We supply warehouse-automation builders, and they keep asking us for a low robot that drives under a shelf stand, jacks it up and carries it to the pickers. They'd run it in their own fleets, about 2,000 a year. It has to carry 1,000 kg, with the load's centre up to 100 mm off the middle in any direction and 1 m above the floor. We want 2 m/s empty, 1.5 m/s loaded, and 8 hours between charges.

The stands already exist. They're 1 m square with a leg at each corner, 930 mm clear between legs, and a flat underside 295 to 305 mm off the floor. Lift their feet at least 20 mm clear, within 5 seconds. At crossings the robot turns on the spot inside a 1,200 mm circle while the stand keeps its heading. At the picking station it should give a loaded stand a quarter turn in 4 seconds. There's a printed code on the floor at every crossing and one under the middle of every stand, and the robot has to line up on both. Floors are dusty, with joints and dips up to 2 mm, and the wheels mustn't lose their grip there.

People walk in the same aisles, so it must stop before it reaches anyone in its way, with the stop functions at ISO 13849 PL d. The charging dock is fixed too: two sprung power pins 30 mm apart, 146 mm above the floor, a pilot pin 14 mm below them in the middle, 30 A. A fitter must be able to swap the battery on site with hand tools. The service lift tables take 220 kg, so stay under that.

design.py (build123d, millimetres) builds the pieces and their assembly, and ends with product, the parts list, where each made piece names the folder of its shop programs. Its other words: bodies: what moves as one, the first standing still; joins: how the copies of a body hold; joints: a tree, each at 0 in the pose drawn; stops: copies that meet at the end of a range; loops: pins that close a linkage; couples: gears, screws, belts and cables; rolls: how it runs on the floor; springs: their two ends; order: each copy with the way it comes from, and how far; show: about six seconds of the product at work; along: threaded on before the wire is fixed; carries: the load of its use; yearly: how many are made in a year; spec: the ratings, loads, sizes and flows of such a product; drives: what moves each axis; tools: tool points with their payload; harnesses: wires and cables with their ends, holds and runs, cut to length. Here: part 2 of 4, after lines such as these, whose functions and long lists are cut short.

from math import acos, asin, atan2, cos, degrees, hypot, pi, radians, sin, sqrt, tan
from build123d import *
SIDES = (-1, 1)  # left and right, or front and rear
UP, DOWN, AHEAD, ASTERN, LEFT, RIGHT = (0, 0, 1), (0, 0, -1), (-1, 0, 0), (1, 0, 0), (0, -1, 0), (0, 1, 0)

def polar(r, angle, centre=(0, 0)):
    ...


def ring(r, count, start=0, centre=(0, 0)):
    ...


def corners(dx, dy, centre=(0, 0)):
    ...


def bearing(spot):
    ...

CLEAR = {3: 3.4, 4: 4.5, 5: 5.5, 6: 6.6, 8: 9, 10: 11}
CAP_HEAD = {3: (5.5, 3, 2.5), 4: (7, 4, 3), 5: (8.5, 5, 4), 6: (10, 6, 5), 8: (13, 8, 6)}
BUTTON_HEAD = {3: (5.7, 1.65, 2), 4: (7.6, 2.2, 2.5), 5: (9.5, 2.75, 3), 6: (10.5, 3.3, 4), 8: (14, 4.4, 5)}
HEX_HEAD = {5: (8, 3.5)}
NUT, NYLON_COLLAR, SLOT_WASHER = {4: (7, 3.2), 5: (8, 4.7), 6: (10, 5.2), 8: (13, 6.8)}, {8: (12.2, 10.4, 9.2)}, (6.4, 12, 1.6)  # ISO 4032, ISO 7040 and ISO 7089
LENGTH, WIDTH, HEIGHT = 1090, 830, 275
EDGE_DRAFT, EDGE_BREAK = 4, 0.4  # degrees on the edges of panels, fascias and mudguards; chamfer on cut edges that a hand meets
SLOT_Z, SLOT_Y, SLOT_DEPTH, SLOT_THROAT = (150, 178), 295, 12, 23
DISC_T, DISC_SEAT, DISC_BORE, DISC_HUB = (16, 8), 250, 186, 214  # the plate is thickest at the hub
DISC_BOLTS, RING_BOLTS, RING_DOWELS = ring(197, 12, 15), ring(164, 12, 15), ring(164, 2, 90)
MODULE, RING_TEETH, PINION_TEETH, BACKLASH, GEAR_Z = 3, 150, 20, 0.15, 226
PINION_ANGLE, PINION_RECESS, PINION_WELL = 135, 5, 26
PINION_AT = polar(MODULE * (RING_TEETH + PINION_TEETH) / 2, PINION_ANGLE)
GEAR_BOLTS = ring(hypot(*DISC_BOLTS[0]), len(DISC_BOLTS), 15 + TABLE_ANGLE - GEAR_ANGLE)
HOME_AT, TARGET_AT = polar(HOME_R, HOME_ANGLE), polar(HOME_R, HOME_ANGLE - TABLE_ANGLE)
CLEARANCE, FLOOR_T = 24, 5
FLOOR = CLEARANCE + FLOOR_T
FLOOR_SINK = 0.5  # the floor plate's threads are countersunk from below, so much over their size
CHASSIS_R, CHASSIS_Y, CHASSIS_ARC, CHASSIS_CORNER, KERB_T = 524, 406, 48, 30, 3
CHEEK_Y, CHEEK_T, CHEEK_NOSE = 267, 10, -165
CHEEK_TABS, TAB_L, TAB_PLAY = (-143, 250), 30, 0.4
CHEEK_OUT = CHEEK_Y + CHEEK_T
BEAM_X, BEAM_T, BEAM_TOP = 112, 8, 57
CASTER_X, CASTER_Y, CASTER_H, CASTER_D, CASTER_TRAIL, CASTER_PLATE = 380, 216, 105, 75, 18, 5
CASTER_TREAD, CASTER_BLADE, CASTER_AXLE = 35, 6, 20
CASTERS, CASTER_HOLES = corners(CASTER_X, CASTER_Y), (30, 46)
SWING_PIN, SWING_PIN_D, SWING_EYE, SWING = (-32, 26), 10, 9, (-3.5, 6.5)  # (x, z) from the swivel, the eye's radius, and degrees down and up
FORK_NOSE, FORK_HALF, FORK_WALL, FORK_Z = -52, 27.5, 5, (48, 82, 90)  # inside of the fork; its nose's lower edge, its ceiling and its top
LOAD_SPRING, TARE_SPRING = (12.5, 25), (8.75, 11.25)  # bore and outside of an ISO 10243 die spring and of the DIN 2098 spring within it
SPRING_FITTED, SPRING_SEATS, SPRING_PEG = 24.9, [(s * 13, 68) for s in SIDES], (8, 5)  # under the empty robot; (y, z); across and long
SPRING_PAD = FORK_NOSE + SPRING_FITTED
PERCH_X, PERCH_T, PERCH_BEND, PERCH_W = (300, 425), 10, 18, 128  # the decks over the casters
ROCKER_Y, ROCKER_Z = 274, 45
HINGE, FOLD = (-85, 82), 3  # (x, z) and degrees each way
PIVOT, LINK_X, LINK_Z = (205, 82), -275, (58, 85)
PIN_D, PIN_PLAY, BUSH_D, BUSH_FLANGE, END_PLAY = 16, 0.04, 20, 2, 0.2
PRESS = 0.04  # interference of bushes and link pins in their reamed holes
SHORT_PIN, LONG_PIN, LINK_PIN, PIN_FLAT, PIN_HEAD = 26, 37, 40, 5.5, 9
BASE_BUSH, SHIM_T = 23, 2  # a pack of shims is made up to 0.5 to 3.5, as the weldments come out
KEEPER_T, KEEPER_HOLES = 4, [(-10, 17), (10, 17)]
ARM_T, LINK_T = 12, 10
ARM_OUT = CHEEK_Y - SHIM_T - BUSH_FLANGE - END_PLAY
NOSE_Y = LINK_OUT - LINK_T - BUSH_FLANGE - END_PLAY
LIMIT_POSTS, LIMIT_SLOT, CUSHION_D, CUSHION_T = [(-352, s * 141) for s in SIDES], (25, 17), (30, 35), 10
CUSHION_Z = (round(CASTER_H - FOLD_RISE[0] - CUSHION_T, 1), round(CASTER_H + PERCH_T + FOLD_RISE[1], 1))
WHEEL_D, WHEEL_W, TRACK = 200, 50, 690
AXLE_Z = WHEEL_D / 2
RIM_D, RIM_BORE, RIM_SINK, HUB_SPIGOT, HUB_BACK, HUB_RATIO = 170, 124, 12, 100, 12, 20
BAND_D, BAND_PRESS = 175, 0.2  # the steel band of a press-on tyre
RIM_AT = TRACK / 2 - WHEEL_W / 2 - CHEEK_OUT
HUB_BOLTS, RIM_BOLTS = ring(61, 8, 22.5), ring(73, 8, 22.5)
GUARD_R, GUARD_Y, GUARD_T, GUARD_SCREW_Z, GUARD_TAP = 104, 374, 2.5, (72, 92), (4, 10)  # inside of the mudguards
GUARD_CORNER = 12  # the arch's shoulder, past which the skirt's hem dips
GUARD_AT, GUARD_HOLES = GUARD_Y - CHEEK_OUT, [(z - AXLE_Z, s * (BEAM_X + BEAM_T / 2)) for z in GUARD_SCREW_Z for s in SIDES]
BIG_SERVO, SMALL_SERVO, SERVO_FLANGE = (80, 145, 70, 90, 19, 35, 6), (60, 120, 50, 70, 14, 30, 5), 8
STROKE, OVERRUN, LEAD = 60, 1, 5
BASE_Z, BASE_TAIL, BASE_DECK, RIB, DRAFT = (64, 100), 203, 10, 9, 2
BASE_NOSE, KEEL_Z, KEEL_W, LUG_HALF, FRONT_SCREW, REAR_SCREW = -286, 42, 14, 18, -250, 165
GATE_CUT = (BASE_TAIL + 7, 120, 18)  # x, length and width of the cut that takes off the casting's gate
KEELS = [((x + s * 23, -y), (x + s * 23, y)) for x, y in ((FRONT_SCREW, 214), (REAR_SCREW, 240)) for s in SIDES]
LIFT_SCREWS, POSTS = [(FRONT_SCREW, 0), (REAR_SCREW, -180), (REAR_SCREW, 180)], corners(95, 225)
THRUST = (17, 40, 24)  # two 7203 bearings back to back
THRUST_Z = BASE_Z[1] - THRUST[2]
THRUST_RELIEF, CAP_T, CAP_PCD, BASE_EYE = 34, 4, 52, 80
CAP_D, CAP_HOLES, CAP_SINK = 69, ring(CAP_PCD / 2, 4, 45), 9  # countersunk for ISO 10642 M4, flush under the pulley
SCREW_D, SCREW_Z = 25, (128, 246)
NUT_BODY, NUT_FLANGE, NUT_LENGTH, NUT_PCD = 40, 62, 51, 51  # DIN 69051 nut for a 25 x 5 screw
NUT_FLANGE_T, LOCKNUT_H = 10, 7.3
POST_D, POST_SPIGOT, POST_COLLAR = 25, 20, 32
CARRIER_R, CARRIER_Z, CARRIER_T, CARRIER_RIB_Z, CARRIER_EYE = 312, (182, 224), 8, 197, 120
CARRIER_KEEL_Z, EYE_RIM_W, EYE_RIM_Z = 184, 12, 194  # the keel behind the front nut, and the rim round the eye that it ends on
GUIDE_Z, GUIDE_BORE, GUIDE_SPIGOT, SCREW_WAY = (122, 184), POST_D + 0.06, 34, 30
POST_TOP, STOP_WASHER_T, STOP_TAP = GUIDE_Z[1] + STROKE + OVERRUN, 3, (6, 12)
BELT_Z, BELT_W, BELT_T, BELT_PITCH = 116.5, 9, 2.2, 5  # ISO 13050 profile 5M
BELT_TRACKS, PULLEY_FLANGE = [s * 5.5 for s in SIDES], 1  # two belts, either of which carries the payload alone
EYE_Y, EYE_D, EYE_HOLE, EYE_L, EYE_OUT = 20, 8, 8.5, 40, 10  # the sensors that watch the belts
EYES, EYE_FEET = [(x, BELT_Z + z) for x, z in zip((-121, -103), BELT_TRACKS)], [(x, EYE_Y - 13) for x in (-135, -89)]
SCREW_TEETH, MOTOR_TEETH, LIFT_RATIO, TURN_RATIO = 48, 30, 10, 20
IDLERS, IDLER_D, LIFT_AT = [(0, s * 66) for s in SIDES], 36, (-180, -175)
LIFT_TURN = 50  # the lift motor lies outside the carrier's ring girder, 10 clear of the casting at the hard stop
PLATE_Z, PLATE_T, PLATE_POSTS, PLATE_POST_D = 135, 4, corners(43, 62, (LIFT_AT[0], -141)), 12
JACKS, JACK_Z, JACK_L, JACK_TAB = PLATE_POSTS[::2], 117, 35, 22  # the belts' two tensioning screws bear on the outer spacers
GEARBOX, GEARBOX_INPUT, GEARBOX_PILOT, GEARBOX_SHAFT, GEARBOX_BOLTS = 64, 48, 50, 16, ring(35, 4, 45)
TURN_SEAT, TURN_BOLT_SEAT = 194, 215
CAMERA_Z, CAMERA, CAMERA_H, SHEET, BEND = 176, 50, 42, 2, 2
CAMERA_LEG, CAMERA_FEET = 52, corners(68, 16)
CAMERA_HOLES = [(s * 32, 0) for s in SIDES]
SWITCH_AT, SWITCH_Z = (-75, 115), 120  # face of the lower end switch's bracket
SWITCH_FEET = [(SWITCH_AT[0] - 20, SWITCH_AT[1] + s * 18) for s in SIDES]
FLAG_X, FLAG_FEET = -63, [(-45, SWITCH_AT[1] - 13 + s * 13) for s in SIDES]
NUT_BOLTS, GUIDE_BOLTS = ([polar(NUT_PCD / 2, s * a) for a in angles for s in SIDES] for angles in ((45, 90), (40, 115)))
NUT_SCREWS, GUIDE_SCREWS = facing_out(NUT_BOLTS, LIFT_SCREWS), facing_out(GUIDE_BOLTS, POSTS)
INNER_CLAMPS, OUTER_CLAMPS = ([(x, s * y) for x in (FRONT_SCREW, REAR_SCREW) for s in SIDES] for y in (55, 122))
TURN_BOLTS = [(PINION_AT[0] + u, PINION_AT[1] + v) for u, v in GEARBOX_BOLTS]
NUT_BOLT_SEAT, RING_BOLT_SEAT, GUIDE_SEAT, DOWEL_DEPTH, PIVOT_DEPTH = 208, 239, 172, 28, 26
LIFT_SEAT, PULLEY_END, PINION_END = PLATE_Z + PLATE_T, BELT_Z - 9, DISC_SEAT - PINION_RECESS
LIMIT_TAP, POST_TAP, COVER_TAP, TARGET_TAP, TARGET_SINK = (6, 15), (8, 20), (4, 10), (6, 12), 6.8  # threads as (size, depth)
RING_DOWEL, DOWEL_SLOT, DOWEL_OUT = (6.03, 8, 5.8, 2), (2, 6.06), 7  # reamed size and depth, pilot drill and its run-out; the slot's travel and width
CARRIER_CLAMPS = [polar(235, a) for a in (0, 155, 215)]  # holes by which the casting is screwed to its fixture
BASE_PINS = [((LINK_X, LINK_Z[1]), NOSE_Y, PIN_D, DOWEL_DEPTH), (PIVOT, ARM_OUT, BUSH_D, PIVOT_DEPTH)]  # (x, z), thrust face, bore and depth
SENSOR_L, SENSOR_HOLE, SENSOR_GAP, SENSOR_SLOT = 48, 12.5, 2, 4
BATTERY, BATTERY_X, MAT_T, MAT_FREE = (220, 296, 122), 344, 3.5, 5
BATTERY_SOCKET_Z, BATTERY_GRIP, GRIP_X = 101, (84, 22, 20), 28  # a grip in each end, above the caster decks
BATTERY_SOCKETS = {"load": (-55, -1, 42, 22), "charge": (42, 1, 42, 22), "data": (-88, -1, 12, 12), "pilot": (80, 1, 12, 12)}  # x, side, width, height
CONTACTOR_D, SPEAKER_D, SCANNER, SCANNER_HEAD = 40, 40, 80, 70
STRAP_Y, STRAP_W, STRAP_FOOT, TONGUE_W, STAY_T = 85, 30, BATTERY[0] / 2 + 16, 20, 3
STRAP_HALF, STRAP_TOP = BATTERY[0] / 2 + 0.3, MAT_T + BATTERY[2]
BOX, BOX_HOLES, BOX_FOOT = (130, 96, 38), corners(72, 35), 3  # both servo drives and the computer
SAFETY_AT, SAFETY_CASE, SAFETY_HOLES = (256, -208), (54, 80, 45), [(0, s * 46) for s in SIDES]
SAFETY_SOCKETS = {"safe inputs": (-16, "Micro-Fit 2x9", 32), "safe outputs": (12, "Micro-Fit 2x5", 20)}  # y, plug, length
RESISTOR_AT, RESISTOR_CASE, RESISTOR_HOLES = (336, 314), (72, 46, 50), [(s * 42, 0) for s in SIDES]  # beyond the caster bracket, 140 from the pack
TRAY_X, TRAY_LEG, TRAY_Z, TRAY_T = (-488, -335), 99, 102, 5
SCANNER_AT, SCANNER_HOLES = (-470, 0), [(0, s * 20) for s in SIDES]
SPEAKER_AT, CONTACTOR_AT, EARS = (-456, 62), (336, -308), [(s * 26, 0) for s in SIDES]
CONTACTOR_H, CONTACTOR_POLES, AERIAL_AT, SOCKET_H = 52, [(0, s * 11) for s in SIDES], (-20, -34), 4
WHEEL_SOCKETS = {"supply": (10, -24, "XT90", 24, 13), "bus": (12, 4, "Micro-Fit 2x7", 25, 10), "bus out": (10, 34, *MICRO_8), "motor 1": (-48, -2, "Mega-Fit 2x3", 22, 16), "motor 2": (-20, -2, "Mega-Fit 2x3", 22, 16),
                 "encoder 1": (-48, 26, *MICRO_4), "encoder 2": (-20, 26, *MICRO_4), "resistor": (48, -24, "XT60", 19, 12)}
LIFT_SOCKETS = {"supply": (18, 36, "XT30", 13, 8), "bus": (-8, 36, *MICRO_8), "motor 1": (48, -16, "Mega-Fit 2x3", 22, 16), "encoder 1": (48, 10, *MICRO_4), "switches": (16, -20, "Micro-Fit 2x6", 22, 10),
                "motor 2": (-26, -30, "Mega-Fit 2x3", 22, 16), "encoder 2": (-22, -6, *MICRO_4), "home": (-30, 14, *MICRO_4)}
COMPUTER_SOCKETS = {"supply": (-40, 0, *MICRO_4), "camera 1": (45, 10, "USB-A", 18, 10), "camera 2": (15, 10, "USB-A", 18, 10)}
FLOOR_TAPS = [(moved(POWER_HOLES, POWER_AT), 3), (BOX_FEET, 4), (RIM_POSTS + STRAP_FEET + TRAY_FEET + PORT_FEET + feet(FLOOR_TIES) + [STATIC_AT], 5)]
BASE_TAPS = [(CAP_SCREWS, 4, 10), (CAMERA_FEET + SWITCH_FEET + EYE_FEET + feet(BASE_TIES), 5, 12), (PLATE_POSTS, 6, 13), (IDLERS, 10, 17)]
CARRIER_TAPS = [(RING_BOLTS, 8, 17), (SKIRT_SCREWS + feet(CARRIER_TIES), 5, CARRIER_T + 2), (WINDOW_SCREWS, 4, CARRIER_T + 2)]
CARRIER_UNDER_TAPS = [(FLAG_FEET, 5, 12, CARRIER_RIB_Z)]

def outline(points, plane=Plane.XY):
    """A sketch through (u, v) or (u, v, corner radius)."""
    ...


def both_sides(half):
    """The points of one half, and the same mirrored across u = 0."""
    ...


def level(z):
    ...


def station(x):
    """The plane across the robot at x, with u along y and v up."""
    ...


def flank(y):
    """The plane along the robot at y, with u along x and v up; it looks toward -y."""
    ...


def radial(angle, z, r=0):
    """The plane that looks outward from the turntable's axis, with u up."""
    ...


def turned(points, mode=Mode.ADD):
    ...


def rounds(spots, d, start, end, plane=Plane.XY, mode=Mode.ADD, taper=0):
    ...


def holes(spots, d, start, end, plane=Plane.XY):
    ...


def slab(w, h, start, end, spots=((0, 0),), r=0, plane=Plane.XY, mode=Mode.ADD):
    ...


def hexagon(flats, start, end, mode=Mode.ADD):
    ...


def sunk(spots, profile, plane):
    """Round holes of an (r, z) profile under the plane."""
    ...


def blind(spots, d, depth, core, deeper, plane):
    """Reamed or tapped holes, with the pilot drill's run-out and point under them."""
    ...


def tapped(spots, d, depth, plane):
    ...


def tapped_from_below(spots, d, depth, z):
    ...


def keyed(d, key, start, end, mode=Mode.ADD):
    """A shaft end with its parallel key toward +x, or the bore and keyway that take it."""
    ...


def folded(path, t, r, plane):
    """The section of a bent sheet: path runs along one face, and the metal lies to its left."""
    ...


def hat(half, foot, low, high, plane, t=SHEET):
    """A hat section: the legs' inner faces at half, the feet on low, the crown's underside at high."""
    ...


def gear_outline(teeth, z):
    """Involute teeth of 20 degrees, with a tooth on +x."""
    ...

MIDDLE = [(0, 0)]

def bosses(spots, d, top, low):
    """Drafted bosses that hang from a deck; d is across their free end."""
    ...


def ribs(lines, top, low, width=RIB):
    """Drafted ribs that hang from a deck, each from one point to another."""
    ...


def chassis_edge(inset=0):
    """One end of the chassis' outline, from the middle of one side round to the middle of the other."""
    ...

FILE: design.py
def floor_blank():
    with BuildPart() as plate:
        extrude(chassis_edge(), FLOOR_T, dir=UP)
        mirror(about=Plane.YZ)
        slab(2 * BEAM_X - 6, 200, 0, FLOOR_T, [(0, s * (CHEEK_OUT + 106)) for s in SIDES], 6, mode=Mode.SUBTRACT)  # wheel wells
        holes(CASTERS, 140, 0, FLOOR_T)
        holes(MIDDLE, 130, 0, FLOOR_T)  # the floor camera's view
        holes(LIMIT_POSTS, CLEAR[6], 0, FLOOR_T)
        slab(TAB_L + TAB_PLAY, CHEEK_T + TAB_PLAY, 0, FLOOR_T, [(x, s * (CHEEK_Y + CHEEK_T / 2)) for x in CHEEK_TABS for s in SIDES], mode=Mode.SUBTRACT)
        for spots, d in FLOOR_TAPS:
            holes(spots, d, 0, FLOOR_T)
    return plate.part


def open_edges(face):
    """The floor plate's outline, and the rims of the openings for the casters, the camera and the cheeks' tabs."""
    return [face.outer_wire(), *[wire for wire in face.inner_wires() if wire.length > TAB_L]]


def make_floor_plate():
    with BuildPart() as plate:
        add(floor_blank())
        chamfer([edge for face in plate.faces().filter_by(Plane.XY) for wire in open_edges(face) for edge in wire.edges()], EDGE_BREAK)
        for spots, d in FLOOR_TAPS:
            mouth = (d + FLOOR_SINK) / 2
            sunk(spots, [(0, 0), (mouth, 0), (0, mouth)], Plane.XY)
    return plate.part


def make_kerb():
    with BuildPart() as kerb:
        extrude(chassis_edge(), BEAM_TOP - FLOOR, dir=UP)
        extrude(chassis_edge(KERB_T), BEAM_TOP - FLOOR, dir=UP, mode=Mode.SUBTRACT)
        split(bisect_by=station(BEAM_X + BEAM_T))
    return kerb.part


def keeper_spots(pin, side=1):
    """The screws of a keeper that lies above its pin, or below it."""
    return [(pin[0] + u, pin[1] + side * v) for u, v in KEEPER_HOLES]


def make_cheek():
    with BuildPart() as cheek:
        edge = [(CHEEK_NOSE, FLOOR), *[(s * (BEAM_X + BEAM_T / 2) + a * (BEAM_T / 2 + 0.1), z) for s in SIDES for a, z in ((-1, FLOOR), (-1, BEAM_TOP), (1, BEAM_TOP), (1, FLOOR))],
                (PERCH_X[0], FLOOR), (PERCH_X[0], 86), (PIVOT[0] + 25, 110, 40), (BEAM_X, 126, 40), (45, 176, 50), (-45, 176, 50), (-BEAM_X - BEAM_T, 122, 20), (CHEEK_NOSE, 55, 15)]
        extrude(outline(edge, Plane.XZ), CHEEK_T / 2, both=True)
        slab(TAB_L, 2 * (FLOOR_T - 1), -CHEEK_T / 2, CHEEK_T / 2, [(x, FLOOR) for x in CHEEK_TABS], plane=Plane.XZ)
        for spots, d in (([(0, AXLE_Z)], HUB_SPIGOT), ([(u, AXLE_Z + v) for u, v in HUB_BOLTS], CLEAR[8]), ([HINGE, PIVOT], PIN_D), (keeper_spots(HINGE, -1) + keeper_spots(PIVOT), 5)):
            holes(spots, d, -CHEEK_T, CHEEK_T, Plane.XZ)
    return cheek.part


def make_cross_beam():
    """Low under the lift, and rising outside each cheek as its gusset and as the end wall of the wheel's well."""
    with BuildPart() as beam:
        half = [(CHASSIS_Y, FLOOR), (CHASSIS_Y, BEAM_TOP), (GUARD_Y, BEAM_TOP, 4), (GUARD_Y, 108, 4), (CHEEK_OUT, 116), (CHEEK_OUT, BEAM_TOP)]
        extrude(outline(both_sides(half), Plane.YZ), BEAM_T / 2, both=True)
        for s in SIDES:
            tapped([(z, 0) for z in GUARD_SCREW_Z], *GUARD_TAP, radial(90 * s, 0, GUARD_Y))
    return beam.part


def perch(low):
    """The section of a leg with a caster deck folded from it."""
    leg = PERCH_X[0] + PERCH_T
    return folded([(leg, low), (leg, CASTER_H), (PERCH_X[1], CASTER_H)], PERCH_T, PERCH_BEND, Plane.XZ)


def make_caster_bracket():
    with BuildPart() as bracket:
        extrude(perch(FLOOR), PERCH_W / 2, both=True)
        fillet(bracket.edges().filter_by(Axis.Z).group_by(Axis.X)[-1], 10)
        holes(corners(*CASTER_HOLES, (CASTER_X, 0)), 8, CASTER_H, CASTER_H + PERCH_T)
    return bracket.part


def make_rocker_beam():
    inner = LIMIT_POSTS[1][1] - 17
    with BuildPart() as beam:
        extrude(perch(ROCKER_Z), ROCKER_Y, both=True)
        slab(2 * inner, 100, PERCH_X[0], PERCH_X[1], [(0, 130)], 6, Plane.YZ, Mode.SUBTRACT)
        fillet(beam.edges().filter_by(Axis.Z).group_by(Axis.X)[-1], 10)
        holes([spot for s in SIDES for spot in corners(*CASTER_HOLES, (CASTER_X, s * CASTER_Y))], 8, CASTER_H, CASTER_H + PERCH_T)
        with BuildSketch(level(CASTER_H)):
            with Locations(*[(-x, y) for x, y in LIMIT_POSTS]):
                SlotOverall(*LIMIT_SLOT)
        extrude(amount=PERCH_T, mode=Mode.SUBTRACT)
    return beam.part


def make_rocker_arm():
    """Deepest at the link, from where it rises over the cross beam to the hinge."""
    link, (x, z), eye = (LINK_X, LINK_Z[0]), HINGE, 20
    with BuildPart() as arm:
        edge = [(-PERCH_X[0], ROCKER_Z), (LINK_X + 10, 41, 40), (-BEAM_X - 20, z - eye, 40), (x + eye, z - eye, eye - 1), (x + eye, z + eye, eye - 1), (-PERCH_X[0], 92)]
        extrude(outline(edge, Plane.XZ), ARM_T / 2, both=True)
        for spots, d in (([HINGE], BUSH_D), ([link], PIN_D), (keeper_spots(link), 5)):
            holes(spots, d, -ARM_T, ARM_T, Plane.XZ)
    return arm.part


def make_link():
    centres = LINK_Z[1] - LINK_Z[0]
    with BuildPart() as link:
        with BuildSketch(Plane.XZ):
            SlotCenterToCenter(centres, 33, rotation=90)
        extrude(amount=LINK_T / 2, both=True)
        holes([(0, s * centres / 2) for s in SIDES], BUSH_D, -LINK_T, LINK_T, Plane.XZ)
    return link.part


def pin(length):
    """A pivot pin with a slot across it, in which its keeper stops it sliding and turning (DIN 15058); z = 0 on the frame's face."""
    r, slot = (PIN_D - PIN_PLAY) / 2, KEEPER_T + END_PLAY
    with BuildPart() as pivot:
        turned([(0, -length), (r - 1, -length), (r, 1 - length), (r, PIN_HEAD), (0, PIN_HEAD)])
        slab(PIN_D, PIN_D, 0, slot, [(0, PIN_FLAT + PIN_D / 2)], mode=Mode.SUBTRACT)
    return pivot.part


def make_hinge_pin():
    return pin(SHORT_PIN)


def make_pivot_pin():
    return pin(LONG_PIN)


def make_link_pin():
    """Its seat is pressed into the lift base; the link turns on its smaller end."""
    seat, r = (PIN_D + PRESS) / 2, (PIN_D - PIN_PLAY) / 2
    with BuildPart() as pivot:
        turned([(0, 0), (seat - 1, 0), (seat, 1), (seat, DOWEL_DEPTH), (r, DOWEL_DEPTH), (r, LINK_PIN - 1), (r - 1, LINK_PIN), (0, LINK_PIN)])
    return pivot.part


def make_keeper():
    with BuildPart() as keeper:
        slab(34, 19, 0, KEEPER_T, [(0, PIN_FLAT + 9.8)], 2)
        holes(KEEPER_HOLES, CLEAR[5], 0, KEEPER_T)
    return keeper.part


def sleeve(bore, *steps):
    """A turned part of steps (diameter, from, to) round a bore."""
    with BuildPart() as part:
        for d, start, end in steps:
            rounds(MIDDLE, d, start, end)
        if bore:
            holes(MIDDLE, bore, min(s[1] for s in steps), max(s[2] for s in steps))
    return part.part


def flanged_bush(length):
    """The bore is that of the bush once it is pressed in."""
    return sleeve(PIN_D + 0.02, (BUSH_D + PRESS, -length, 0), (26, 0, BUSH_FLANGE))


def make_pivot_bush():
    return flanged_bush(LINK_T)


def make_base_bush():
    return flanged_bush(BASE_BUSH)


LIMIT_TOP = CUSHION_Z[1] + CUSHION_T
LIMIT_PROFILE = [(3.2, LIMIT_TOP + 14), (4, LIMIT_TOP + 13.2), (4, LIMIT_TOP), (5, LIMIT_TOP), (5, CUSHION_Z[1]), (6, CUSHION_Z[1]), (6, CUSHION_Z[0]), (11, CUSHION_Z[0]), (11, FLOOR)]


def make_limit_post():
    with BuildPart() as post:
        turned([(0, LIMIT_PROFILE[0][1]), *LIMIT_PROFILE, (0, FLOOR)])
        tapped_from_below(MIDDLE, *LIMIT_TAP, FLOOR)
    return post.part


def make_lower_cushion():
    return sleeve(12, (CUSHION_D[0], 0, CUSHION_T))


def make_upper_cushion():
    return sleeve(9.7, (CUSHION_D[1], 0, CUSHION_T))  # stretched over the post's neck


def make_caster_plate():
    under = CASTER_H - CASTER_PLATE
    with BuildPart() as plate:
        slab(*[2 * half + 22 for half in CASTER_HOLES], under, CASTER_H, r=10)
        rounds(MIDDLE, 78, under - 6, under)
        rounds(MIDDLE, 30, under - 14, under)
        rounds(MIDDLE, 40, under - 17, under - 14)
        holes(corners(*CASTER_HOLES), CLEAR[8], under, CASTER_H)
    return plate.part


def make_caster_fork():
    """The swivel's lower race, with a channel ahead of the wheels that carries the arm's pin and backs the springs."""
    race, (chin, ceiling, top), (x, z) = CASTER_H - CASTER_PLATE - 6.05, FORK_Z, SWING_PIN
    front, back, low = FORK_NOSE - FORK_WALL, x + SWING_EYE, z - SWING_EYE
    with BuildPart() as fork:
        edge = [(front, top), (front, chin), (x - SWING_EYE, low, 8), (back, low, 8), (back, 56), (-4, ceiling), (-4, top)]
        extrude(outline(edge, Plane.XZ), FORK_HALF + FORK_WALL, both=True)
        slab(-2 * front, 2 * (FORK_HALF + FORK_WALL), low, top, r=FORK_WALL + 2, mode=Mode.INTERSECT)
        slab(-2 * FORK_NOSE, 2 * FORK_HALF, low, ceiling, r=2, mode=Mode.SUBTRACT)
        slab(-2 * front, 2 * FORK_HALF, low, chin, mode=Mode.SUBTRACT)
        rounds([SWING_PIN], SWING_PIN_D, -FORK_HALF, FORK_HALF, Plane.XZ)
        rounds(SPRING_SEATS, SPRING_PEG[0], FORK_NOSE, FORK_NOSE + SPRING_PEG[1], Plane.YZ)
        rounds(MIDDLE, 78, ceiling, race)
        holes(MIDDLE, 42, ceiling, race - 7.9)
        holes(MIDDLE, 30.06, ceiling, race)
    return fork.part


def unswung(spot, angle):
    """The point of a caster's arm that comes to this (x, z) when the arm has swung so far."""
    reach = (spot[0] - SWING_PIN[0], spot[1] - SWING_PIN[1])
    return polar(hypot(*reach), bearing(reach) - angle, SWING_PIN)


def make_caster_arm():
    """A bell crank between the twin wheels. Its toe stops it under the fork's nose, and its heel under the race."""
    (chin, ceiling, _), (x, z), (down, up) = FORK_Z, SWING_PIN, SWING
    low, crest, pad_t = z - SWING_EYE + 1, ceiling - 2, 6
    toe, heel = [unswung((FORK_NOSE + u, chin), down) for u in (4, -4)], [unswung((u, ceiling), up) for u in (34, 20)]
    with BuildPart() as arm:
        edge = [*toe, (x - 8, low, 8), (CASTER_TRAIL + 20, low, 14), *heel, (SPRING_PAD + pad_t / 2, crest - 4), (SPRING_PAD + pad_t / 2, chin)]
        extrude(outline(edge, Plane.XZ), CASTER_BLADE / 2, both=True)
        rounds([SWING_PIN], 2 * SWING_EYE, END_PLAY - FORK_HALF, FORK_HALF - END_PLAY, Plane.XZ)
        slab(pad_t, 2 * FORK_HALF - 3, z, crest, [(SPRING_PAD + pad_t / 2, 0)])
        rounds(SPRING_SEATS, SPRING_PEG[0], SPRING_PAD - SPRING_PEG[1], SPRING_PAD, Plane.YZ)
        for spot, d in ((SWING_PIN, SWING_PIN_D), ((CASTER_TRAIL, CASTER_D / 2), CASTER_AXLE)):
            holes([spot], d + 0.06, -FORK_HALF, FORK_HALF, Plane.XZ)
    return arm.part


def make_load_spring():
    return sleeve(LOAD_SPRING[0], (LOAD_SPRING[1], 0, SPRING_FITTED))


def make_tare_spring():
    """Keeps the empty robot's caster down in a dip, and guides the load spring while that is unloaded."""
    return sleeve(TARE_SPRING[0], (TARE_SPRING[1], 0, SPRING_FITTED))


def make_caster_wheel():
    r, face = CASTER_D / 2, CASTER_BLADE / 2 + 0.5
    edge = face + CASTER_TREAD
    with BuildPart() as wheel:  # the twin wheels turn as one with their axle
        half = [(edge, 0), (edge, 14), (edge - 2, 14), (edge - 2, 26), (edge, 26), (edge, r, 5), (face, r, 2), (face, 14), (face - 0.4, 14), (face - 0.4, CASTER_AXLE / 2)]
        turned([(p[1], p[0], *p[2:]) for p in both_sides(half)])
    return wheel.part


# ---------------------------------------------------------------- Servos and wheel units


def servo_case(frame):
    """A braked servo with its encoder cap: the flange's face on z = 0, the cable outlet toward +x."""
    size, length, pilot, circle, shaft, _, _ = frame
    bolts = ring(circle / 2, 4, 45)
    with BuildPart() as case:
        slab(size, size, -length, 0, r=5)
        slab(24, 24, -length, -SERVO_FLANGE, ring(circle / 2 + 8, 4, 45), 5, mode=Mode.SUBTRACT)
        rounds(MIDDLE, pilot - 0.04, 0, 3)
        slab(16, 28, 4 - length, 40 - length, [(size / 2 + 7, 0)], 2)
        holes(bolts, CLEAR[5], -SERVO_FLANGE, 0)
        holes(MIDDLE, shaft + 0.06, 10 - length, 3)
        holes(MIDDLE, size / 2 + 1, 50 - length, -15)
    return case.part


def servo_rotor(frame):
    size, length, _, _, shaft, reach, key = frame
    with BuildPart() as rotor:
        rounds(MIDDLE, shaft, 11 - length, 6)
        rounds(MIDDLE, size / 2, 50.1 - length, -15.1)
        keyed(shaft, key, 6, reach)
    return rotor.part


def make_wheel_motor():
    return servo_case(BIG_SERVO)


def make_wheel_rotor():
    return servo_rotor(BIG_SERVO)


def make_axis_motor():
    return servo_case(SMALL_SERVO)


def make_axis_rotor():
    return servo_rotor(SMALL_SERVO)


def make_hub_housing():
    with BuildPart() as housing:
        turned([(10, 80), (35, 80), (35, 62), (40, 62), (40, 50), (35, 50), (35, 27), (55, 27), (55, 22), (69, 22), (69, 0), (HUB_SPIGOT / 2 - 0.02, 0), (HUB_SPIGOT / 2 - 0.02, 1 - HUB_BACK),
                (HUB_SPIGOT / 2 - 1, -HUB_BACK), (BIG_SERVO[2] / 2, -HUB_BACK), (BIG_SERVO[2] / 2, 4 - HUB_BACK), (18, 4 - HUB_BACK), (18, 28), (10, 28)])
        holes(HUB_BOLTS, 8, 0, 18)
        holes(ring(BIG_SERVO[3] / 2, 4, 45), 5, -HUB_BACK, 14 - HUB_BACK)
    return housing.part


def make_hub_sun():
    with BuildPart() as sun:
        rounds(MIDDLE, 35.9, 6 - HUB_BACK, 27.9)
        rounds(MIDDLE, 19.94, 27, 79.5)
        keyed(BIG_SERVO[4], BIG_SERVO[6], 6 - HUB_BACK, BIG_SERVO[5] - HUB_BACK, Mode.SUBTRACT)
    return sun.part


def make_hub_output():
    top = RIM_AT + WHEEL_W
    with BuildPart() as hub:
        turned([(0, top), (RIM_BORE / 2 - 1, top), (RIM_BORE / 2 - 0.03, top - 1), (RIM_BORE / 2 - 0.03, RIM_AT), (82, RIM_AT), (82, 29), (35.05, 29), (35.05, 49.95), (40.05, 49.95), (40.05, 62.05),
                (35.05, 62.05), (35.05, 80.5), (0, 80.5)])
        holes(RIM_BOLTS, 8, 29, RIM_AT)
    return hub.part


def make_rim():
    with BuildPart() as rim:
        turned([(RIM_BORE / 2 + 1, 0), (RIM_D / 2 - 1, 0), (RIM_D / 2, 1), (RIM_D / 2, WHEEL_W), (RIM_BORE / 2, WHEEL_W), (RIM_BORE / 2, 1)])
        holes(RIM_BOLTS, CLEAR[8], 0, WHEEL_W)
        holes(RIM_BOLTS, 14, WHEEL_W - RIM_SINK, WHEEL_W)
    return rim.part


def make_tyre_band():
    return sleeve(RIM_D - BAND_PRESS, (BAND_D, 0, WHEEL_W))


def make_tyre():
    with BuildPart() as tyre:
        turned([(BAND_D / 2, 0), (WHEEL_D / 2, 0, 5), (WHEEL_D / 2, WHEEL_W, 5), (BAND_D / 2, WHEEL_W)])
    return tyre.part


def under_guard():
    """All that lies below a mudguard's arch, whose two edges rise toward the cheek for draft."""
    with BuildPart() as below:
        extrude(outline([(GUARD_AT * tan(radians(EDGE_DRAFT)), 0), (0, GUARD_AT), (0, 2 * GUARD_AT), (-2 * GUARD_R, 2 * GUARD_AT), (-2 * GUARD_R, 0)], Plane.XZ), 2 * GUARD_R, both=True)
    return below.part


def make_mudguard():
    """An arch between the cross beams, closed outboard, which keeps the tyre's spray from the electrics; x is up."""
    face, mouth = GUARD_AT + GUARD_T, GUARD_R + 1.6
    with BuildPart() as guard:
        turned([(0, GUARD_AT), (GUARD_R, GUARD_AT, GUARD_CORNER), (mouth, 2), (mouth + GUARD_T, 2), (GUARD_R + GUARD_T, face, GUARD_CORNER + GUARD_T), (0, face)])
        add(under_guard(), mode=Mode.SUBTRACT)
        slab(36, 2 * (BEAM_X + BEAM_T + 3), GUARD_AT, face, [(-18, 0)], 4)
        holes(GUARD_HOLES, CLEAR[4], GUARD_AT, face)
    return guard.part


# ---------------------------------------------------------------- Lift

BASE_EDGE = [(BASE_NOSE, NOSE_Y - 5, 8), (-128, NOSE_Y - 5, 6), (-119, 248, 10), (-68, 248, 16), (-50, 215, 20), (-50, 96, 22), (50, 96, 22), (50, 215, 20),
             (68, 248, 16), (118, 248, 10), (132, 257, 10), (PIVOT[0] + LUG_HALF + 3, 257, 2), (PIVOT[0] + LUG_HALF + 3, 200, 6), (BASE_TAIL, 186, 10)]

def base_casting(stock=0):
    """A deck with a waist between the wheel motors, on a spine and two pairs of deep keels that carry the screws to the pins; stock lies on the faces that are machined."""
    low, under, top = BASE_Z[0], BASE_Z[1] - BASE_DECK, BASE_Z[1] + stock
    with BuildPart() as casting:
        extrude(outline([*BASE_EDGE, *[(x, -y, r) for x, y, r in reversed(BASE_EDGE)]], level(under)), top - under, taper=-DRAFT)
        ribs(KEELS, under, KEEL_Z - stock, KEEL_W)
        girders, (front, fore, aft, rear) = [], (start[0] for start, _ in KEELS)
        for s in SIDES:
            girders += [((a[0], s * a[1]), (b[0], s * b[1])) for a, b in (((front, 86), (rear, 86)), ((fore, 52), (aft, 52)), ((front, 207), (POSTS[0][0], 207)),
                                                                          ((POSTS[1][0], 86), POSTS[1]), ((POSTS[3][0], 86), POSTS[3]), (POSTS[3], LIFT_SCREWS[2]))]
        ribs(girders, under, low + 2)
        ribs([((aft, s * 228), (PIVOT[0], s * 228)) for s in SIDES], under, low + 2, KEEL_W + 2)
        bosses(LIFT_SCREWS, 56, under, low)
        bosses(POSTS, 34, under, low - stock)
        bosses(IDLERS, 24, under, low + 10)
        bosses(PLATE_POSTS, 16, under, low + 16)
        for x, root, face in ((LINK_X, 185, NOSE_Y), (PIVOT[0], 204, ARM_OUT)):
            for s in SIDES:
                lug = [(x + a * LUG_HALF, s * y) for a, y in ((-1, root), (1, root), (1, face + stock), (-1, face + stock))]
                extrude(outline(lug, level(low + 1)), top - low - 1, taper=-DRAFT)
        for spots, d in ((MIDDLE, BASE_EYE), (LIFT_SCREWS, THRUST_RELIEF - 4), (POSTS, POST_SPIGOT - 3)):
            rounds(spots, d, low - stock, top, mode=Mode.SUBTRACT, taper=DRAFT)
    return casting.part


def make_lift_base():
    top = level(BASE_Z[1])
    with BuildPart() as base:
        add(base_casting())
        for (x, z), face, d, depth in BASE_PINS:
            for s in SIDES:
                slab(2 * LUG_HALF + 8, 4, *BASE_Z, [(x, s * (face + 2))], mode=Mode.SUBTRACT)
                sunk(MIDDLE, [(0, 0), (d / 2, 0), (d / 2, -depth), (d / 2 - 0.25, -depth), (0, -depth - 0.3 * (d - 0.5))], Plane((x, s * face, z), z_dir=(0, s, 0)))
        with BuildSketch(top):
            with Locations((GATE_CUT[0], 0)):
                SlotCenterToCenter(*GATE_CUT[1:], rotation=90)
        extrude(amount=-BASE_DECK, mode=Mode.SUBTRACT)
        holes(LIFT_SCREWS, THRUST_RELIEF, *BASE_Z)
        holes(LIFT_SCREWS, THRUST[1], THRUST_Z, BASE_Z[1])
        holes(POSTS, POST_SPIGOT, *BASE_Z)
        holes(INNER_CLAMPS + OUTER_CLAMPS, CLEAR[6], *BASE_Z)
        for spots, d in ((LIFT_SCREWS, THRUST[1]), (POSTS, POST_SPIGOT)):
            sunk(spots, [(0, 0), (d / 2 + 0.5, 0), (d / 2 - 0.5, -1), (0, -1)], top)
        for spots, d, depth in BASE_TAPS:
            tapped(spots, d, depth, top)
    return base.part


def make_thrust_outer():
    return sleeve(28.06, (THRUST[1], 0, THRUST[2]))


def make_thrust_inner():
    return sleeve(THRUST[0], (28, 0, THRUST[2]))


def make_bearing_cap():
    with BuildPart() as cap:
        rounds(MIDDLE, CAP_D, 0, CAP_T)
        holes(MIDDLE, THRUST_RELIEF, 0, CAP_T)
        holes(CAP_HOLES, CLEAR[4], 0, CAP_T)
        sunk(CAP_HOLES, [(0, 0), (CAP_SINK / 2, 0), (0, -CAP_SINK / 2)], level(CAP_T))
    return cap.part


def make_locknut():
    """Slotted like DIN 981 KM3, with a friction ring."""
    with BuildPart() as nut:
        rounds(MIDDLE, 28, -LOCKNUT_H, 0)
        holes(MIDDLE, THRUST[0], -LOCKNUT_H, 0)
        slab(4, 4, -LOCKNUT_H, 0, ring(14, 4), mode=Mode.SUBTRACT)
    return nut.part


def make_ball_screw():
    with BuildPart() as spindle:
        rounds(MIDDLE, SCREW_D, *SCREW_Z)
        chamfer(spindle.edges().sort_by(Axis.Z)[-1], 1.5)
        keyed(THRUST[0], 5, BASE_Z[1] + 2, SCREW_Z[0])
        rounds(MIDDLE, THRUST[0], THRUST_Z - 10, SCREW_Z[0])
    return spindle.part


def make_ball_nut():
    """DIN 69051 form B: two flats and six holes, of which the maker taps four M6."""
    with BuildPart() as nut:
        rounds(MIDDLE, NUT_FLANGE, -NUT_FLANGE_T, 0)
        slab(48, NUT_FLANGE, -NUT_FLANGE_T, 0, mode=Mode.INTERSECT)
        holes(NUT_BOLTS, 6, -NUT_FLANGE_T, 0)
        holes([(-u, v) for u, v in NUT_BOLTS[:2]], CLEAR[6], -NUT_FLANGE_T, 0)
        rounds(MIDDLE, NUT_BODY, -NUT_LENGTH, 0)
        holes(MIDDLE, SCREW_D + 0.06, -NUT_LENGTH, 0)
    return nut.part


def pulley_r(teeth):
    """The radius over a 5M pulley's teeth, 0.57 under its pitch line."""
    return round(teeth * BELT_PITCH / 2 / pi - 0.57, 2)


def pulley(teeth, bore, low, high):
    """Two tracks, with a flange between them that keeps a broken belt off the other; the hub runs from low to high."""
    r, half = pulley_r(teeth), high - BELT_Z
    with BuildPart() as wheel:
        rounds(MIDDLE, 2 * r, -half, half)
        holes(ring(r - 0.5, teeth), 3.2, -half, half)
        for z in (-half, -PULLEY_FLANGE / 2, half - PULLEY_FLANGE):
            rounds(MIDDLE, 2 * r + 7, z, z + PULLEY_FLANGE)
        rounds(MIDDLE, 26, low - BELT_Z, -half, mode=Mode.ADD if low - BELT_Z < -half else Mode.SUBTRACT)
        keyed(bore, 5, low - BELT_Z, half, Mode.SUBTRACT)
    return wheel.part


def make_screw_pulley():
    return pulley(SCREW_TEETH, THRUST[0], BASE_Z[1], SCREW_Z[0])


def make_motor_pulley():
    return pulley(MOTOR_TEETH, GEARBOX_SHAFT, PULLEY_END, SCREW_Z[0])


def make_idler_stud():
    with BuildPart() as stud:
        rounds(MIDDLE, 10, -14, 0)
        hexagon(17, 0, 4.4)
        rounds(MIDDLE, 14, 0, 29)
        hexagon(17, 28.6, 34)
    return stud.part


def make_idler():
    return sleeve(14.06, (IDLER_D, 4.5, 28.5))


def belt_loop(grow):
    """The area inside the belt's toothed face, or inside its back; the idlers press on the back."""
    wheels = [(LIFT_SCREWS[0], SCREW_TEETH), (LIFT_AT, MOTOR_TEETH), (IDLERS[0], 0), (LIFT_SCREWS[1], SCREW_TEETH), (LIFT_SCREWS[2], SCREW_TEETH), (IDLERS[1], 0)]
    wheels = [(centre, (pulley_r(teeth) if teeth else -IDLER_D / 2 - BELT_T) + grow) for centre, teeth in wheels]
    spans = []
    for (a, ra), (b, rb) in zip(wheels, wheels[1:] + wheels[:1]):
        way = degrees(atan2(b[1] - a[1], b[0] - a[0]) - asin((rb - ra) / hypot(b[0] - a[0], b[1] - a[1])))
        spans.append((polar(ra, way - 90, a), polar(rb, way - 90, b), polar(1, way)))
    with BuildSketch() as sketch:
        with BuildLine():
            for (start, end, way), following in zip(spans, spans[1:] + spans[:1]):
                Line(start, end)
                TangentArc(end, following[0], tangent=way)
        make_face()
    return sketch.sketch


def make_belt():
    with BuildPart() as belt:
        extrude(belt_loop(BELT_T), BELT_W / 2, both=True)
        extrude(belt_loop(0), BELT_W / 2, both=True, mode=Mode.SUBTRACT)
    return belt.part


def make_sensor_bracket():
    (left, y), (right, _) = EYE_FEET
    with BuildPart() as bracket:
        extrude(folded([(y - 7, BASE_Z[1]), (EYE_Y, BASE_Z[1]), (EYE_Y, EYES[1][1] + 9)], SHEET, BEND, station(left - 7)), right - left + 14)
        holes(EYE_FEET, CLEAR[5], BASE_Z[1], BASE_Z[1] + SHEET)
        holes(EYES, EYE_HOLE, 0, SHEET, flank(EYE_Y))
    return bracket.part


def make_belt_sensor():
    """M8 x 1 barrel, lens on z = 0."""
    return sleeve(0, (EYE_D, 5 - EYE_L, 0), (5, -EYE_L, 5 - EYE_L))


POST_FOOT = BASE_Z[0] + 1


def make_guide_post():
    r, spigot = (POST_D - PIN_PLAY) / 2, POST_SPIGOT / 2 - 0.01
    with BuildPart() as post:
        turned([(0, POST_FOOT), (spigot - 1, POST_FOOT), (spigot, POST_FOOT + 1), (spigot, BASE_Z[1]), (POST_COLLAR / 2, BASE_Z[1]), (POST_COLLAR / 2, GUIDE_Z[0] - OVERRUN), (r, GUIDE_Z[0] - OVERRUN),
                (r, POST_TOP - 1), (r - 1, POST_TOP), (0, POST_TOP)])
        tapped_from_below(MIDDLE, *POST_TAP, POST_FOOT)
        tapped(MIDDLE, *STOP_TAP, level(POST_TOP))
    return post.part


# The spigot has 0.4 of play, so that each bush stands on its post as it is tightened from above
GUIDE_PROFILE = [(GUIDE_SPIGOT / 2 - 0.7, GUIDE_Z[1]), (GUIDE_SPIGOT / 2 - 0.2, GUIDE_Z[1] - 0.5), (GUIDE_SPIGOT / 2 - 0.2, CARRIER_Z[0]), (NUT_FLANGE / 2 + 1, CARRIER_Z[0]),
                 (NUT_FLANGE / 2 + 1, GUIDE_SEAT), (17, GUIDE_SEAT), (17, GUIDE_Z[0] + 0.5), (16.5, GUIDE_Z[0])]


def make_guide_bush():
    bore = GUIDE_BORE / 2
    with BuildPart() as bush:
        turned([(bore, GUIDE_Z[1]), *GUIDE_PROFILE, (bore + 1, GUIDE_Z[0]), (bore, GUIDE_Z[0] + 1)])
        holes(GUIDE_BOLTS, 6, GUIDE_SEAT, CARRIER_Z[0])
    return bush.part


GEARBOX_MOTOR = Plane((0, -GEARBOX_INPUT, -GEARBOX / 2), x_dir=AHEAD, z_dir=RIGHT)


def gearbox_case(nose):
    """An angle gearbox: mounting face on z = 0, output along +z, motor toward -y."""
    with BuildPart() as case:
        slab(GEARBOX, GEARBOX, -GEARBOX, 0, r=5)
        slab(SMALL_SERVO[0], SMALL_SERVO[0], 0, 22, r=5, plane=GEARBOX_MOTOR)
        rounds(MIDDLE, GEARBOX_PILOT - 0.04, 0, nose)
        holes(GEARBOX_BOLTS, 5, -12, 0)
        holes(MIDDLE, 20.06, -16, nose)
        holes(MIDDLE, 30, -20, -8)
        holes(MIDDLE, SMALL_SERVO[2], 0, 4, GEARBOX_MOTOR)
        holes(MIDDLE, 27, 0, 44, GEARBOX_MOTOR)
        holes(ring(SMALL_SERVO[3] / 2, 4, 45), 5, 0, 14, GEARBOX_MOTOR)
    return case.part


def gearbox_output(shoulder, end):
    with BuildPart() as shaft:
        rounds(MIDDLE, 29, -18.45, -8.1)
        rounds(MIDDLE, 20, -9, shoulder)
        keyed(GEARBOX_SHAFT - 0.02, 4.98, shoulder, end - 1)
        holes(MIDDLE, 5, end - 15, end)
    return shaft.part


def make_gearbox_input():
    with BuildPart() as hub:
        rounds(MIDDLE, 26.94, 6, 43.9)
        keyed(SMALL_SERVO[4], SMALL_SERVO[6], 6, SMALL_SERVO[5], Mode.SUBTRACT)
    return hub.part


def make_lift_gearbox():
    return gearbox_case(PLATE_T)


def make_lift_output():
    return gearbox_output(LIFT_SEAT - SCREW_Z[0], LIFT_SEAT - PULLEY_END)


def make_turn_gearbox():
    return gearbox_case(26)


def make_turn_output():
    return gearbox_output(GEAR_Z - TURN_SEAT, PINION_END - TURN_SEAT)


def make_plate_spacer():
    high = PLATE_Z - BASE_Z[1]
    with BuildPart() as pillar:
        rounds(MIDDLE, 6, -10, 0)
        rounds(MIDDLE, PLATE_POST_D, 0, high)
        hexagon(13, high - 8, high)
        holes(MIDDLE, 6, high - 12, high)
    return pillar.part


def make_motor_plate():
    """The lift drive's seat. It slides in its slots, and two screws in its flange draw the belts tight."""
    posts = [(x - LIFT_AT[0], y - LIFT_AT[1]) for x, y in PLATE_POSTS]
    (x0, y0), (x1, y1) = posts[0], posts[-1]
    tab = y0 - JACK_TAB
    with BuildPart() as plate:
        extrude(folded([(tab, JACK_Z - PLATE_Z - 8), (tab, 0), (y1 + 13, 0)], PLATE_T, PLATE_T, Plane.YZ), (x1 - x0) / 2 + 10, both=True)
        fillet(plate.edges().filter_by(Axis.Z).group_by(Axis.Y)[-1], 8)
        slab(GEARBOX - 8, 100, 0, PLATE_T, [(0, 100)], 8, mode=Mode.SUBTRACT)
        holes(MIDDLE, GEARBOX_PILOT + 0.3, 0, PLATE_T)
        holes(GEARBOX_BOLTS, CLEAR[5], 0, PLATE_T, Plane.XY.rotated((0, 0, LIFT_TURN)))
        holes([(x, JACK_Z - PLATE_Z) for x in (x0, x1)], 5, 0, PLATE_T, flank(tab))
        with BuildSketch():
            with Locations(*posts):
                SlotCenterToCenter(8, CLEAR[6], rotation=90)
        extrude(amount=PLATE_T, mode=Mode.SUBTRACT)
    return plate.part


def carrier_casting(stock=0):
    """A round deck with a ring girder under the slewing ring, and ribs from it to the nuts, the guides and the turning drive; a keel and two spokes to the eye's rim keep the nuts' seats square."""
    low, under, top = CARRIER_Z[0] - stock, CARRIER_Z[1] - CARRIER_T, CARRIER_Z[1] + stock
    girder, lean = hypot(*RING_BOLTS[0]), (top - under) * tan(radians(DRAFT))
    eye, rim_lean = CARRIER_EYE / 2, (under - EYE_RIM_Z) * tan(radians(DRAFT))
    with BuildPart() as casting:
        turned([(eye - lean, top), (CARRIER_R + stock, top), (CARRIER_R + 0.8 * stock, under), (girder + 5, under, 3), (girder + 4, CARRIER_RIB_Z - 1), (girder - 4, CARRIER_RIB_Z - 1),
                (girder - 5, under, 3), (eye + EYE_RIM_W, under, 3), (eye + EYE_RIM_W - rim_lean, EYE_RIM_Z), (eye + rim_lean, EYE_RIM_Z)])
        lines = [(polar(eye + EYE_RIM_W / 2, bearing(spot)), polar(girder, bearing(spot))) for spot in LIFT_SCREWS[1:]]
        for spots, spread in ((LIFT_SCREWS, (-22, 22)), ([*POSTS, PINION_AT], (0,))):
            for x, y in spots:
                way = degrees(atan2(y, x))
                lines += [(polar(off, way + 90, polar(sqrt(girder**2 - off**2), way)), polar(off, way + 90, (x, y))) for off in spread]
        ribs(lines, under, CARRIER_RIB_Z, 12)
        ribs([(LIFT_SCREWS[0], (-eye - EYE_RIM_W / 2, 0))], under, CARRIER_KEEL_Z, KEEL_W)
        bosses(RING_BOLTS, 16, under, CARRIER_RIB_Z + 1)
        bosses(LIFT_SCREWS + POSTS, NUT_FLANGE + 6, under, low)
        bosses([PINION_AT], 84, under, TURN_SEAT - stock)
        bosses(FLAG_FEET, 14, under, CARRIER_RIB_Z - stock)
        for spots, d in ((LIFT_SCREWS, SCREW_WAY), (POSTS, GUIDE_SPIGOT), ([PINION_AT], GEARBOX_PILOT)):
            rounds(spots, d - 4, low, top, mode=Mode.SUBTRACT, taper=DRAFT)
    return casting.part


def make_carrier():
    top = level(CARRIER_Z[1])
    with BuildPart() as carrier:
        add(carrier_casting())
        for spots, d in ((LIFT_SCREWS, SCREW_WAY), (POSTS, GUIDE_SPIGOT), ([PINION_AT], GEARBOX_PILOT), (NUT_SCREWS + GUIDE_SCREWS + CARRIER_CLAMPS, CLEAR[6]), (TURN_BOLTS, CLEAR[5]), ([HOME_AT], SENSOR_HOLE)):
            holes(spots, d, *CARRIER_Z)
        holes(TURN_BOLTS, 10, TURN_BOLT_SEAT, CARRIER_Z[1])
        holes(NUT_SCREWS + GUIDE_SCREWS, 11, NUT_BOLT_SEAT, CARRIER_Z[1])
        blind(RING_DOWELS[:1], *RING_DOWEL, top)
        with BuildSketch(top):
            with Locations(RING_DOWELS[1]):
                SlotCenterToCenter(*DOWEL_SLOT, rotation=bearing(RING_DOWELS[1]))
        extrude(amount=-RING_DOWEL[1], mode=Mode.SUBTRACT)
        for thread in CARRIER_TAPS:
            tapped(*thread, top)
        for thread in CARRIER_UNDER_TAPS:
            tapped_from_below(*thread)
    return carrier.part


def make_slewing_inner():
    low, high = CARRIER_Z[1], DISC_SEAT - 2
    with BuildPart() as race:
        turned([(152, low), (178, low), (178, low + 9), (182, low + 13), (178, low + 17), (178, high), (152, high)])
        holes(RING_BOLTS, CLEAR[8], low, high)
        holes(RING_BOLTS, 14, RING_BOLT_SEAT, high)
        holes(RING_DOWELS, 6, low, high)
    return race.part


def make_slewing_gear():
    low = CARRIER_Z[1]
    with BuildPart() as gear:
        extrude(gear_outline(RING_TEETH, GEAR_Z), DISC_SEAT - GEAR_Z, dir=UP)
        rounds(MIDDLE, 2 * DISC_BORE - 0.2, DISC_SEAT, DISC_SEAT + 3)
        turned([(0, low), (178.05, low), (178.05, low + 8.98), (182.07, low + 13), (178.05, low + 17.02), (178.05, HEIGHT), (0, HEIGHT)], Mode.SUBTRACT)
        holes(GEAR_BOLTS, 8, GEAR_Z, DISC_SEAT)
    return gear.part


def make_pinion():
    face = DISC_SEAT - GEAR_Z
    with BuildPart() as pinion:
        extrude(gear_outline(PINION_TEETH, 0), face, dir=UP)
        keyed(GEARBOX_SHAFT, 5, 0, face, Mode.SUBTRACT)
        holes(MIDDLE, PINION_WELL, face - PINION_RECESS, face)
    return pinion.part


def make_camera_bridge():
    with BuildPart() as bridge:
        extrude(hat(CAMERA_LEG, CAMERA_FEET[-1][0] + 9, BASE_Z[1], CAMERA_Z, Plane.XZ), CAMERA / 2, both=True)
        holes(CAMERA_FEET, CLEAR[5], BASE_Z[1], CAMERA_Z)
        holes(CAMERA_HOLES, CLEAR[4], BASE_Z[1], HEIGHT)
    return bridge.part


def make_camera():
    """A code reader with its ring light, looking along +z; one of its two ears is tapped, so that two bolt back to back."""
    with BuildPart() as camera:
        slab(CAMERA, CAMERA, 0, CAMERA_H - 10, r=6)
        slab(CAMERA + 28, 16, 0, 6, r=4)
        rounds(MIDDLE, CAMERA - 2, 0, CAMERA_H - 4)
        holes(MIDDLE, 26, CAMERA_H - 9, CAMERA_H)
        rounds(MIDDLE, 20, 0, CAMERA_H)
        holes(MIDDLE, 14, CAMERA_H - 2, CAMERA_H)
        rounds(ring(18.5, 12), 4, CAMERA_H - 4, CAMERA_H - 2.5)
        holes(CAMERA_HOLES[:1], 4, 0, 6)
        holes(CAMERA_HOLES[1:], CLEAR[4], 0, 6)
    return camera.part


def make_switch_bracket():
    """Its slots set each switch to the end of the stroke."""
    x, y = SWITCH_AT
    with BuildPart() as bracket:
        extrude(folded([(x - 30, BASE_Z[1]), (x, BASE_Z[1]), (x, SWITCH_Z + STROKE + 12)], SHEET, BEND, flank(y)), 27, both=True)
        holes(SWITCH_FEET, CLEAR[5], BASE_Z[1], HEIGHT)
        with BuildSketch(station(x)):
            with Locations((y, SWITCH_Z), (y, SWITCH_Z + STROKE)):
                SlotCenterToCenter(SENSOR_SLOT, SENSOR_HOLE, rotation=90)
        extrude(amount=-SHEET, mode=Mode.SUBTRACT)
    return bracket.part


def make_flag():
    """Hangs from the carrier. Its lower edge covers the lower switch at the bottom of the stroke, and uncovers the upper one at the top."""
    y, top = SWITCH_AT[1], CARRIER_RIB_Z - SHEET
    with BuildPart() as flag:
        extrude(folded([(FLAG_X + SHEET, SWITCH_Z), (FLAG_X + SHEET, top), (FLAG_FEET[0][0] + 9, top)], SHEET, BEND, flank(y + 8)), 42)
        holes(FLAG_FEET, CLEAR[5], top, HEIGHT)
    return flag.part


def make_proximity_switch():
    """M12 x 1 barrel, sensing face on z = 0."""
    return sleeve(0, (12, -SENSOR_L + 5, 0), (7, -SENSOR_L, -SENSOR_L + 5))


def make_switch_nut():
    return nut(12, 17, 4)


# ---------------------------------------------------------------- Standard parts


def screw(name):
    """ISO 4762, ISO 7380 and ISO 10642 socket screws and ISO 4017 hexagon screws, by their catalogue name."""
    standard, size = name.split(" M")
    d, length = map(int, size.split("x"))
    across, high, key = (CAP_HEAD if standard == "ISO4762" else BUTTON_HEAD)[d]
    head = {"ISO4762": [(d / 2, 0), (across / 2, 0), (across / 2, 0.9 * high), (0.45 * across, high), (0, high)],
            "ISO7380": [(d / 2, 0), (across / 2, 0), (across / 2, 0.15 * high), (0.36 * across, high, 0.4 * d), (0, high)],
            "ISO10642": [(d / 2, -0.62 * d), (1.12 * d, 0), (0, 0)],
            "ISO4017": [(d / 2, 0), (0, 0)]}[standard]
    with BuildPart() as part:
        turned([(0, -length), (0.4 * d, -length), (d / 2, 0.1 * d - length), *head])
        if standard == "ISO4017":
            hexagon(HEX_HEAD[d][0], 0, HEX_HEAD[d][1])
        else:
            hexagon(key, head[-1][1] - 0.6 * high, head[-1][1], Mode.SUBTRACT)
    return part.part


def nut(d, flats, high):
    with BuildPart() as part:
        hexagon(flats, 0, high)
        holes(MIDDLE, d, 0, high)
    return part.part


def nylon_nut(d):
    root, crown, top = NYLON_COLLAR[d]
    with BuildPart() as part:
        add(nut(d, *NUT[d]))
        turned([(d / 2, NUT[d][1]), (root / 2, NUT[d][1]), (crown / 2, top), (d / 2, top)])
    return part.part


def spacer(d, flats, high, stud):
    """A hexagon spacer with a stud below and a thread above."""
    with BuildPart() as part:
        hexagon(flats, 0, high)
        rounds(MIDDLE, d, -stud, 0)
        holes(MIDDLE, d, high - 2 * d, high)
    return part.part


def dowel(d, length):
    with BuildPart() as part:
        rounds(MIDDLE, d, 0, length)
        chamfer(part.edges().filter_by(GeomType.CIRCLE), d / 10)
    return part.part


def make_tapping_screw():
    with BuildPart() as part:
        turned([(0, -9.5), (0.3, -9.5), (1.45, -7.2), (1.45, 0), (2.75, 0), (2.75, 1.4), (1.8, 2.4), (0, 2.4)])
        for w, h in ((3, 0.7), (0.7, 3)):
            slab(w, h, 1.1, 2.4, mode=Mode.SUBTRACT)
    return part.part


# ---------------------------------------------------------------- Electrics


def make_battery():
    length, width, high = BATTERY
    with BuildPart() as pack:
        slab(length, width, 0, high, r=10)
        chamfer(pack.edges().group_by(Axis.Z)[-1], 5)
        slab(length, STRAP_W + 0.6, high - SHEET, high, [(0, s * STRAP_Y) for s in SIDES], mode=Mode.SUBTRACT)
        for s in SIDES:
            slab(*BATTERY_GRIP[:2], 0, s * BATTERY_GRIP[2], [(-s * GRIP_X, BATTERY_SOCKET_Z)], 6, flank(s * width / 2), Mode.SUBTRACT)
        for x, side, w, h in BATTERY_SOCKETS.values():
            slab(w, h, 0, -side * SOCKET_H, [(x, BATTERY_SOCKET_Z)], 2, flank(side * width / 2))
    return pack.part


def make_battery_mat():
    """A strip of cellular rubber under each strap, which squeezes it by 30 percent."""
    with BuildPart() as mat:
        slab(BATTERY[0] - 10, STRAP_W, 0, MAT_FREE, r=5)
    return mat.part


def make_battery_strap():
    """Its tongue hooks into the stay ahead of the pack, so that one screw astern frees it."""
    under = STRAP_TOP - SHEET
    with BuildPart() as strap:
        extrude(folded([(-STRAP_HALF - 8, under), (STRAP_HALF, under), (STRAP_HALF, 0), (STRAP_FOOT + 9, 0)], SHEET, BEND, Plane.XZ), STRAP_W / 2, both=True)
        slab(20, STRAP_W - TONGUE_W, under, STRAP_TOP, [(-STRAP_HALF - 9, s * STRAP_W / 2) for s in SIDES], mode=Mode.SUBTRACT)
        holes([(STRAP_FOOT, 0)], CLEAR[5], 0, SHEET)
    return strap.part


def make_battery_stay():
    with BuildPart() as stay:
        extrude(folded([(-STRAP_FOOT - 8, 0), (-STRAP_HALF, 0), (-STRAP_HALF, STRAP_TOP + 8)], STAY_T, STAY_T, Plane.XZ), STRAP_W / 2 + 3, both=True)
        slab(TONGUE_W + 1, 4, -STRAP_HALF - STAY_T, -STRAP_HALF, [(0, STRAP_TOP - 2)], plane=Plane.YZ, mode=Mode.SUBTRACT)
        holes([(-STRAP_FOOT, 0)], CLEAR[5], 0, STAY_T)
    return stay.part


def electronics_box(sockets):
    """A finned case on a foot plate, with its sockets on top."""
    length, width, high = BOX
    with BuildPart() as box:
        slab(length + 26, width - 12, 0, BOX_FOOT, r=5)
        slab(length, width, 0, high, r=3)
        slab(4, 8, 6, high, [(x, s * width / 2) for x in range(-54, 55, 9) for s in SIDES], mode=Mode.SUBTRACT)
        holes(BOX_HOLES, CLEAR[4], 0, BOX_FOOT)
        for x, y, _, w, h in sockets.values():
            slab(w, h, high, high + SOCKET_H, [(x, y)])
    return box.part


def make_wheel_drive():
    return electronics_box(WHEEL_SOCKETS)


def make_lift_drive():
    return electronics_box(LIFT_SOCKETS)


def make_computer():
    with BuildPart() as computer:
        add(electronics_box(COMPUTER_SOCKETS))
        rounds([AERIAL_AT], 6.35, BOX[2], BOX[2] + 6)  # SMA jack, 1/4-36
    return computer.part


def make_safety_controller():
    length, width, high = SAFETY_CASE
    with BuildPart() as unit:
        slab(length - 14, width + 24, 0, BOX_FOOT, r=5)
        slab(length, width, 0, high, r=3)
        holes(SAFETY_HOLES, CLEAR[4], 0, BOX_FOOT)
        for y, _, w in SAFETY_SOCKETS.values():
            slab(w, 10, high, high + SOCKET_H, [(0, y)])
    return unit.part


def make_brake_resistor():
    length, width, high = RESISTOR_CASE
    with BuildPart() as resistor:
        slab(length + 24, width - 14, 0, BOX_FOOT, r=5)
        slab(length, width, 0, high, r=3)
        slab(length, 3, high - 4, high, [(0, s * y) for y in (3, 9, 15) for s in SIDES], mode=Mode.SUBTRACT)
        holes(RESISTOR_HOLES, CLEAR[4], 0, BOX_FOOT)
    return resistor.part


def make_aerial():
    with BuildPart() as aerial:
        turned([(0, 0), (5, 0), (5, 24), (3.5, 108, 2), (0, 108)])
        holes(MIDDLE, 6.35, 0, 8)
    return aerial.part


def make_contactor():
    with BuildPart() as contactor:
        slab(64, 16, 0, BOX_FOOT, r=7)
        rounds(MIDDLE, CONTACTOR_D, 0, CONTACTOR_H - 2)
        rounds(CONTACTOR_POLES, 11, 0, CONTACTOR_H)
        slab(36, 2, 0, CONTACTOR_H + 8)
        holes(EARS, CLEAR[4], 0, BOX_FOOT)
        holes(CONTACTOR_POLES, 5, CONTACTOR_H - 12, CONTACTOR_H)
    return contactor.part


def make_speaker():
    with BuildPart() as speaker:
        slab(62, 14, 0, BOX_FOOT, r=6)
        turned([(0, 0), (SPEAKER_D / 2, 0), (SPEAKER_D / 2, 22), (17, 22), (6, 16), (0, 18)])
        holes(EARS, CLEAR[4], 0, BOX_FOOT)
    return speaker.part


def make_scanner():
    window, r = SLOT_Z[0] - TRAY_Z - 3, SCANNER_HEAD / 2
    with BuildPart() as scanner:
        slab(SCANNER, SCANNER, 0, window, r=8)
        turned([(0, window), (r - 5, window), (r - 1, window + 31), (r, window + 31), (r, window + 38, 3), (0, window + 38)])
        holes(SCANNER_HOLES, 4, 0, 10)
    return scanner.part
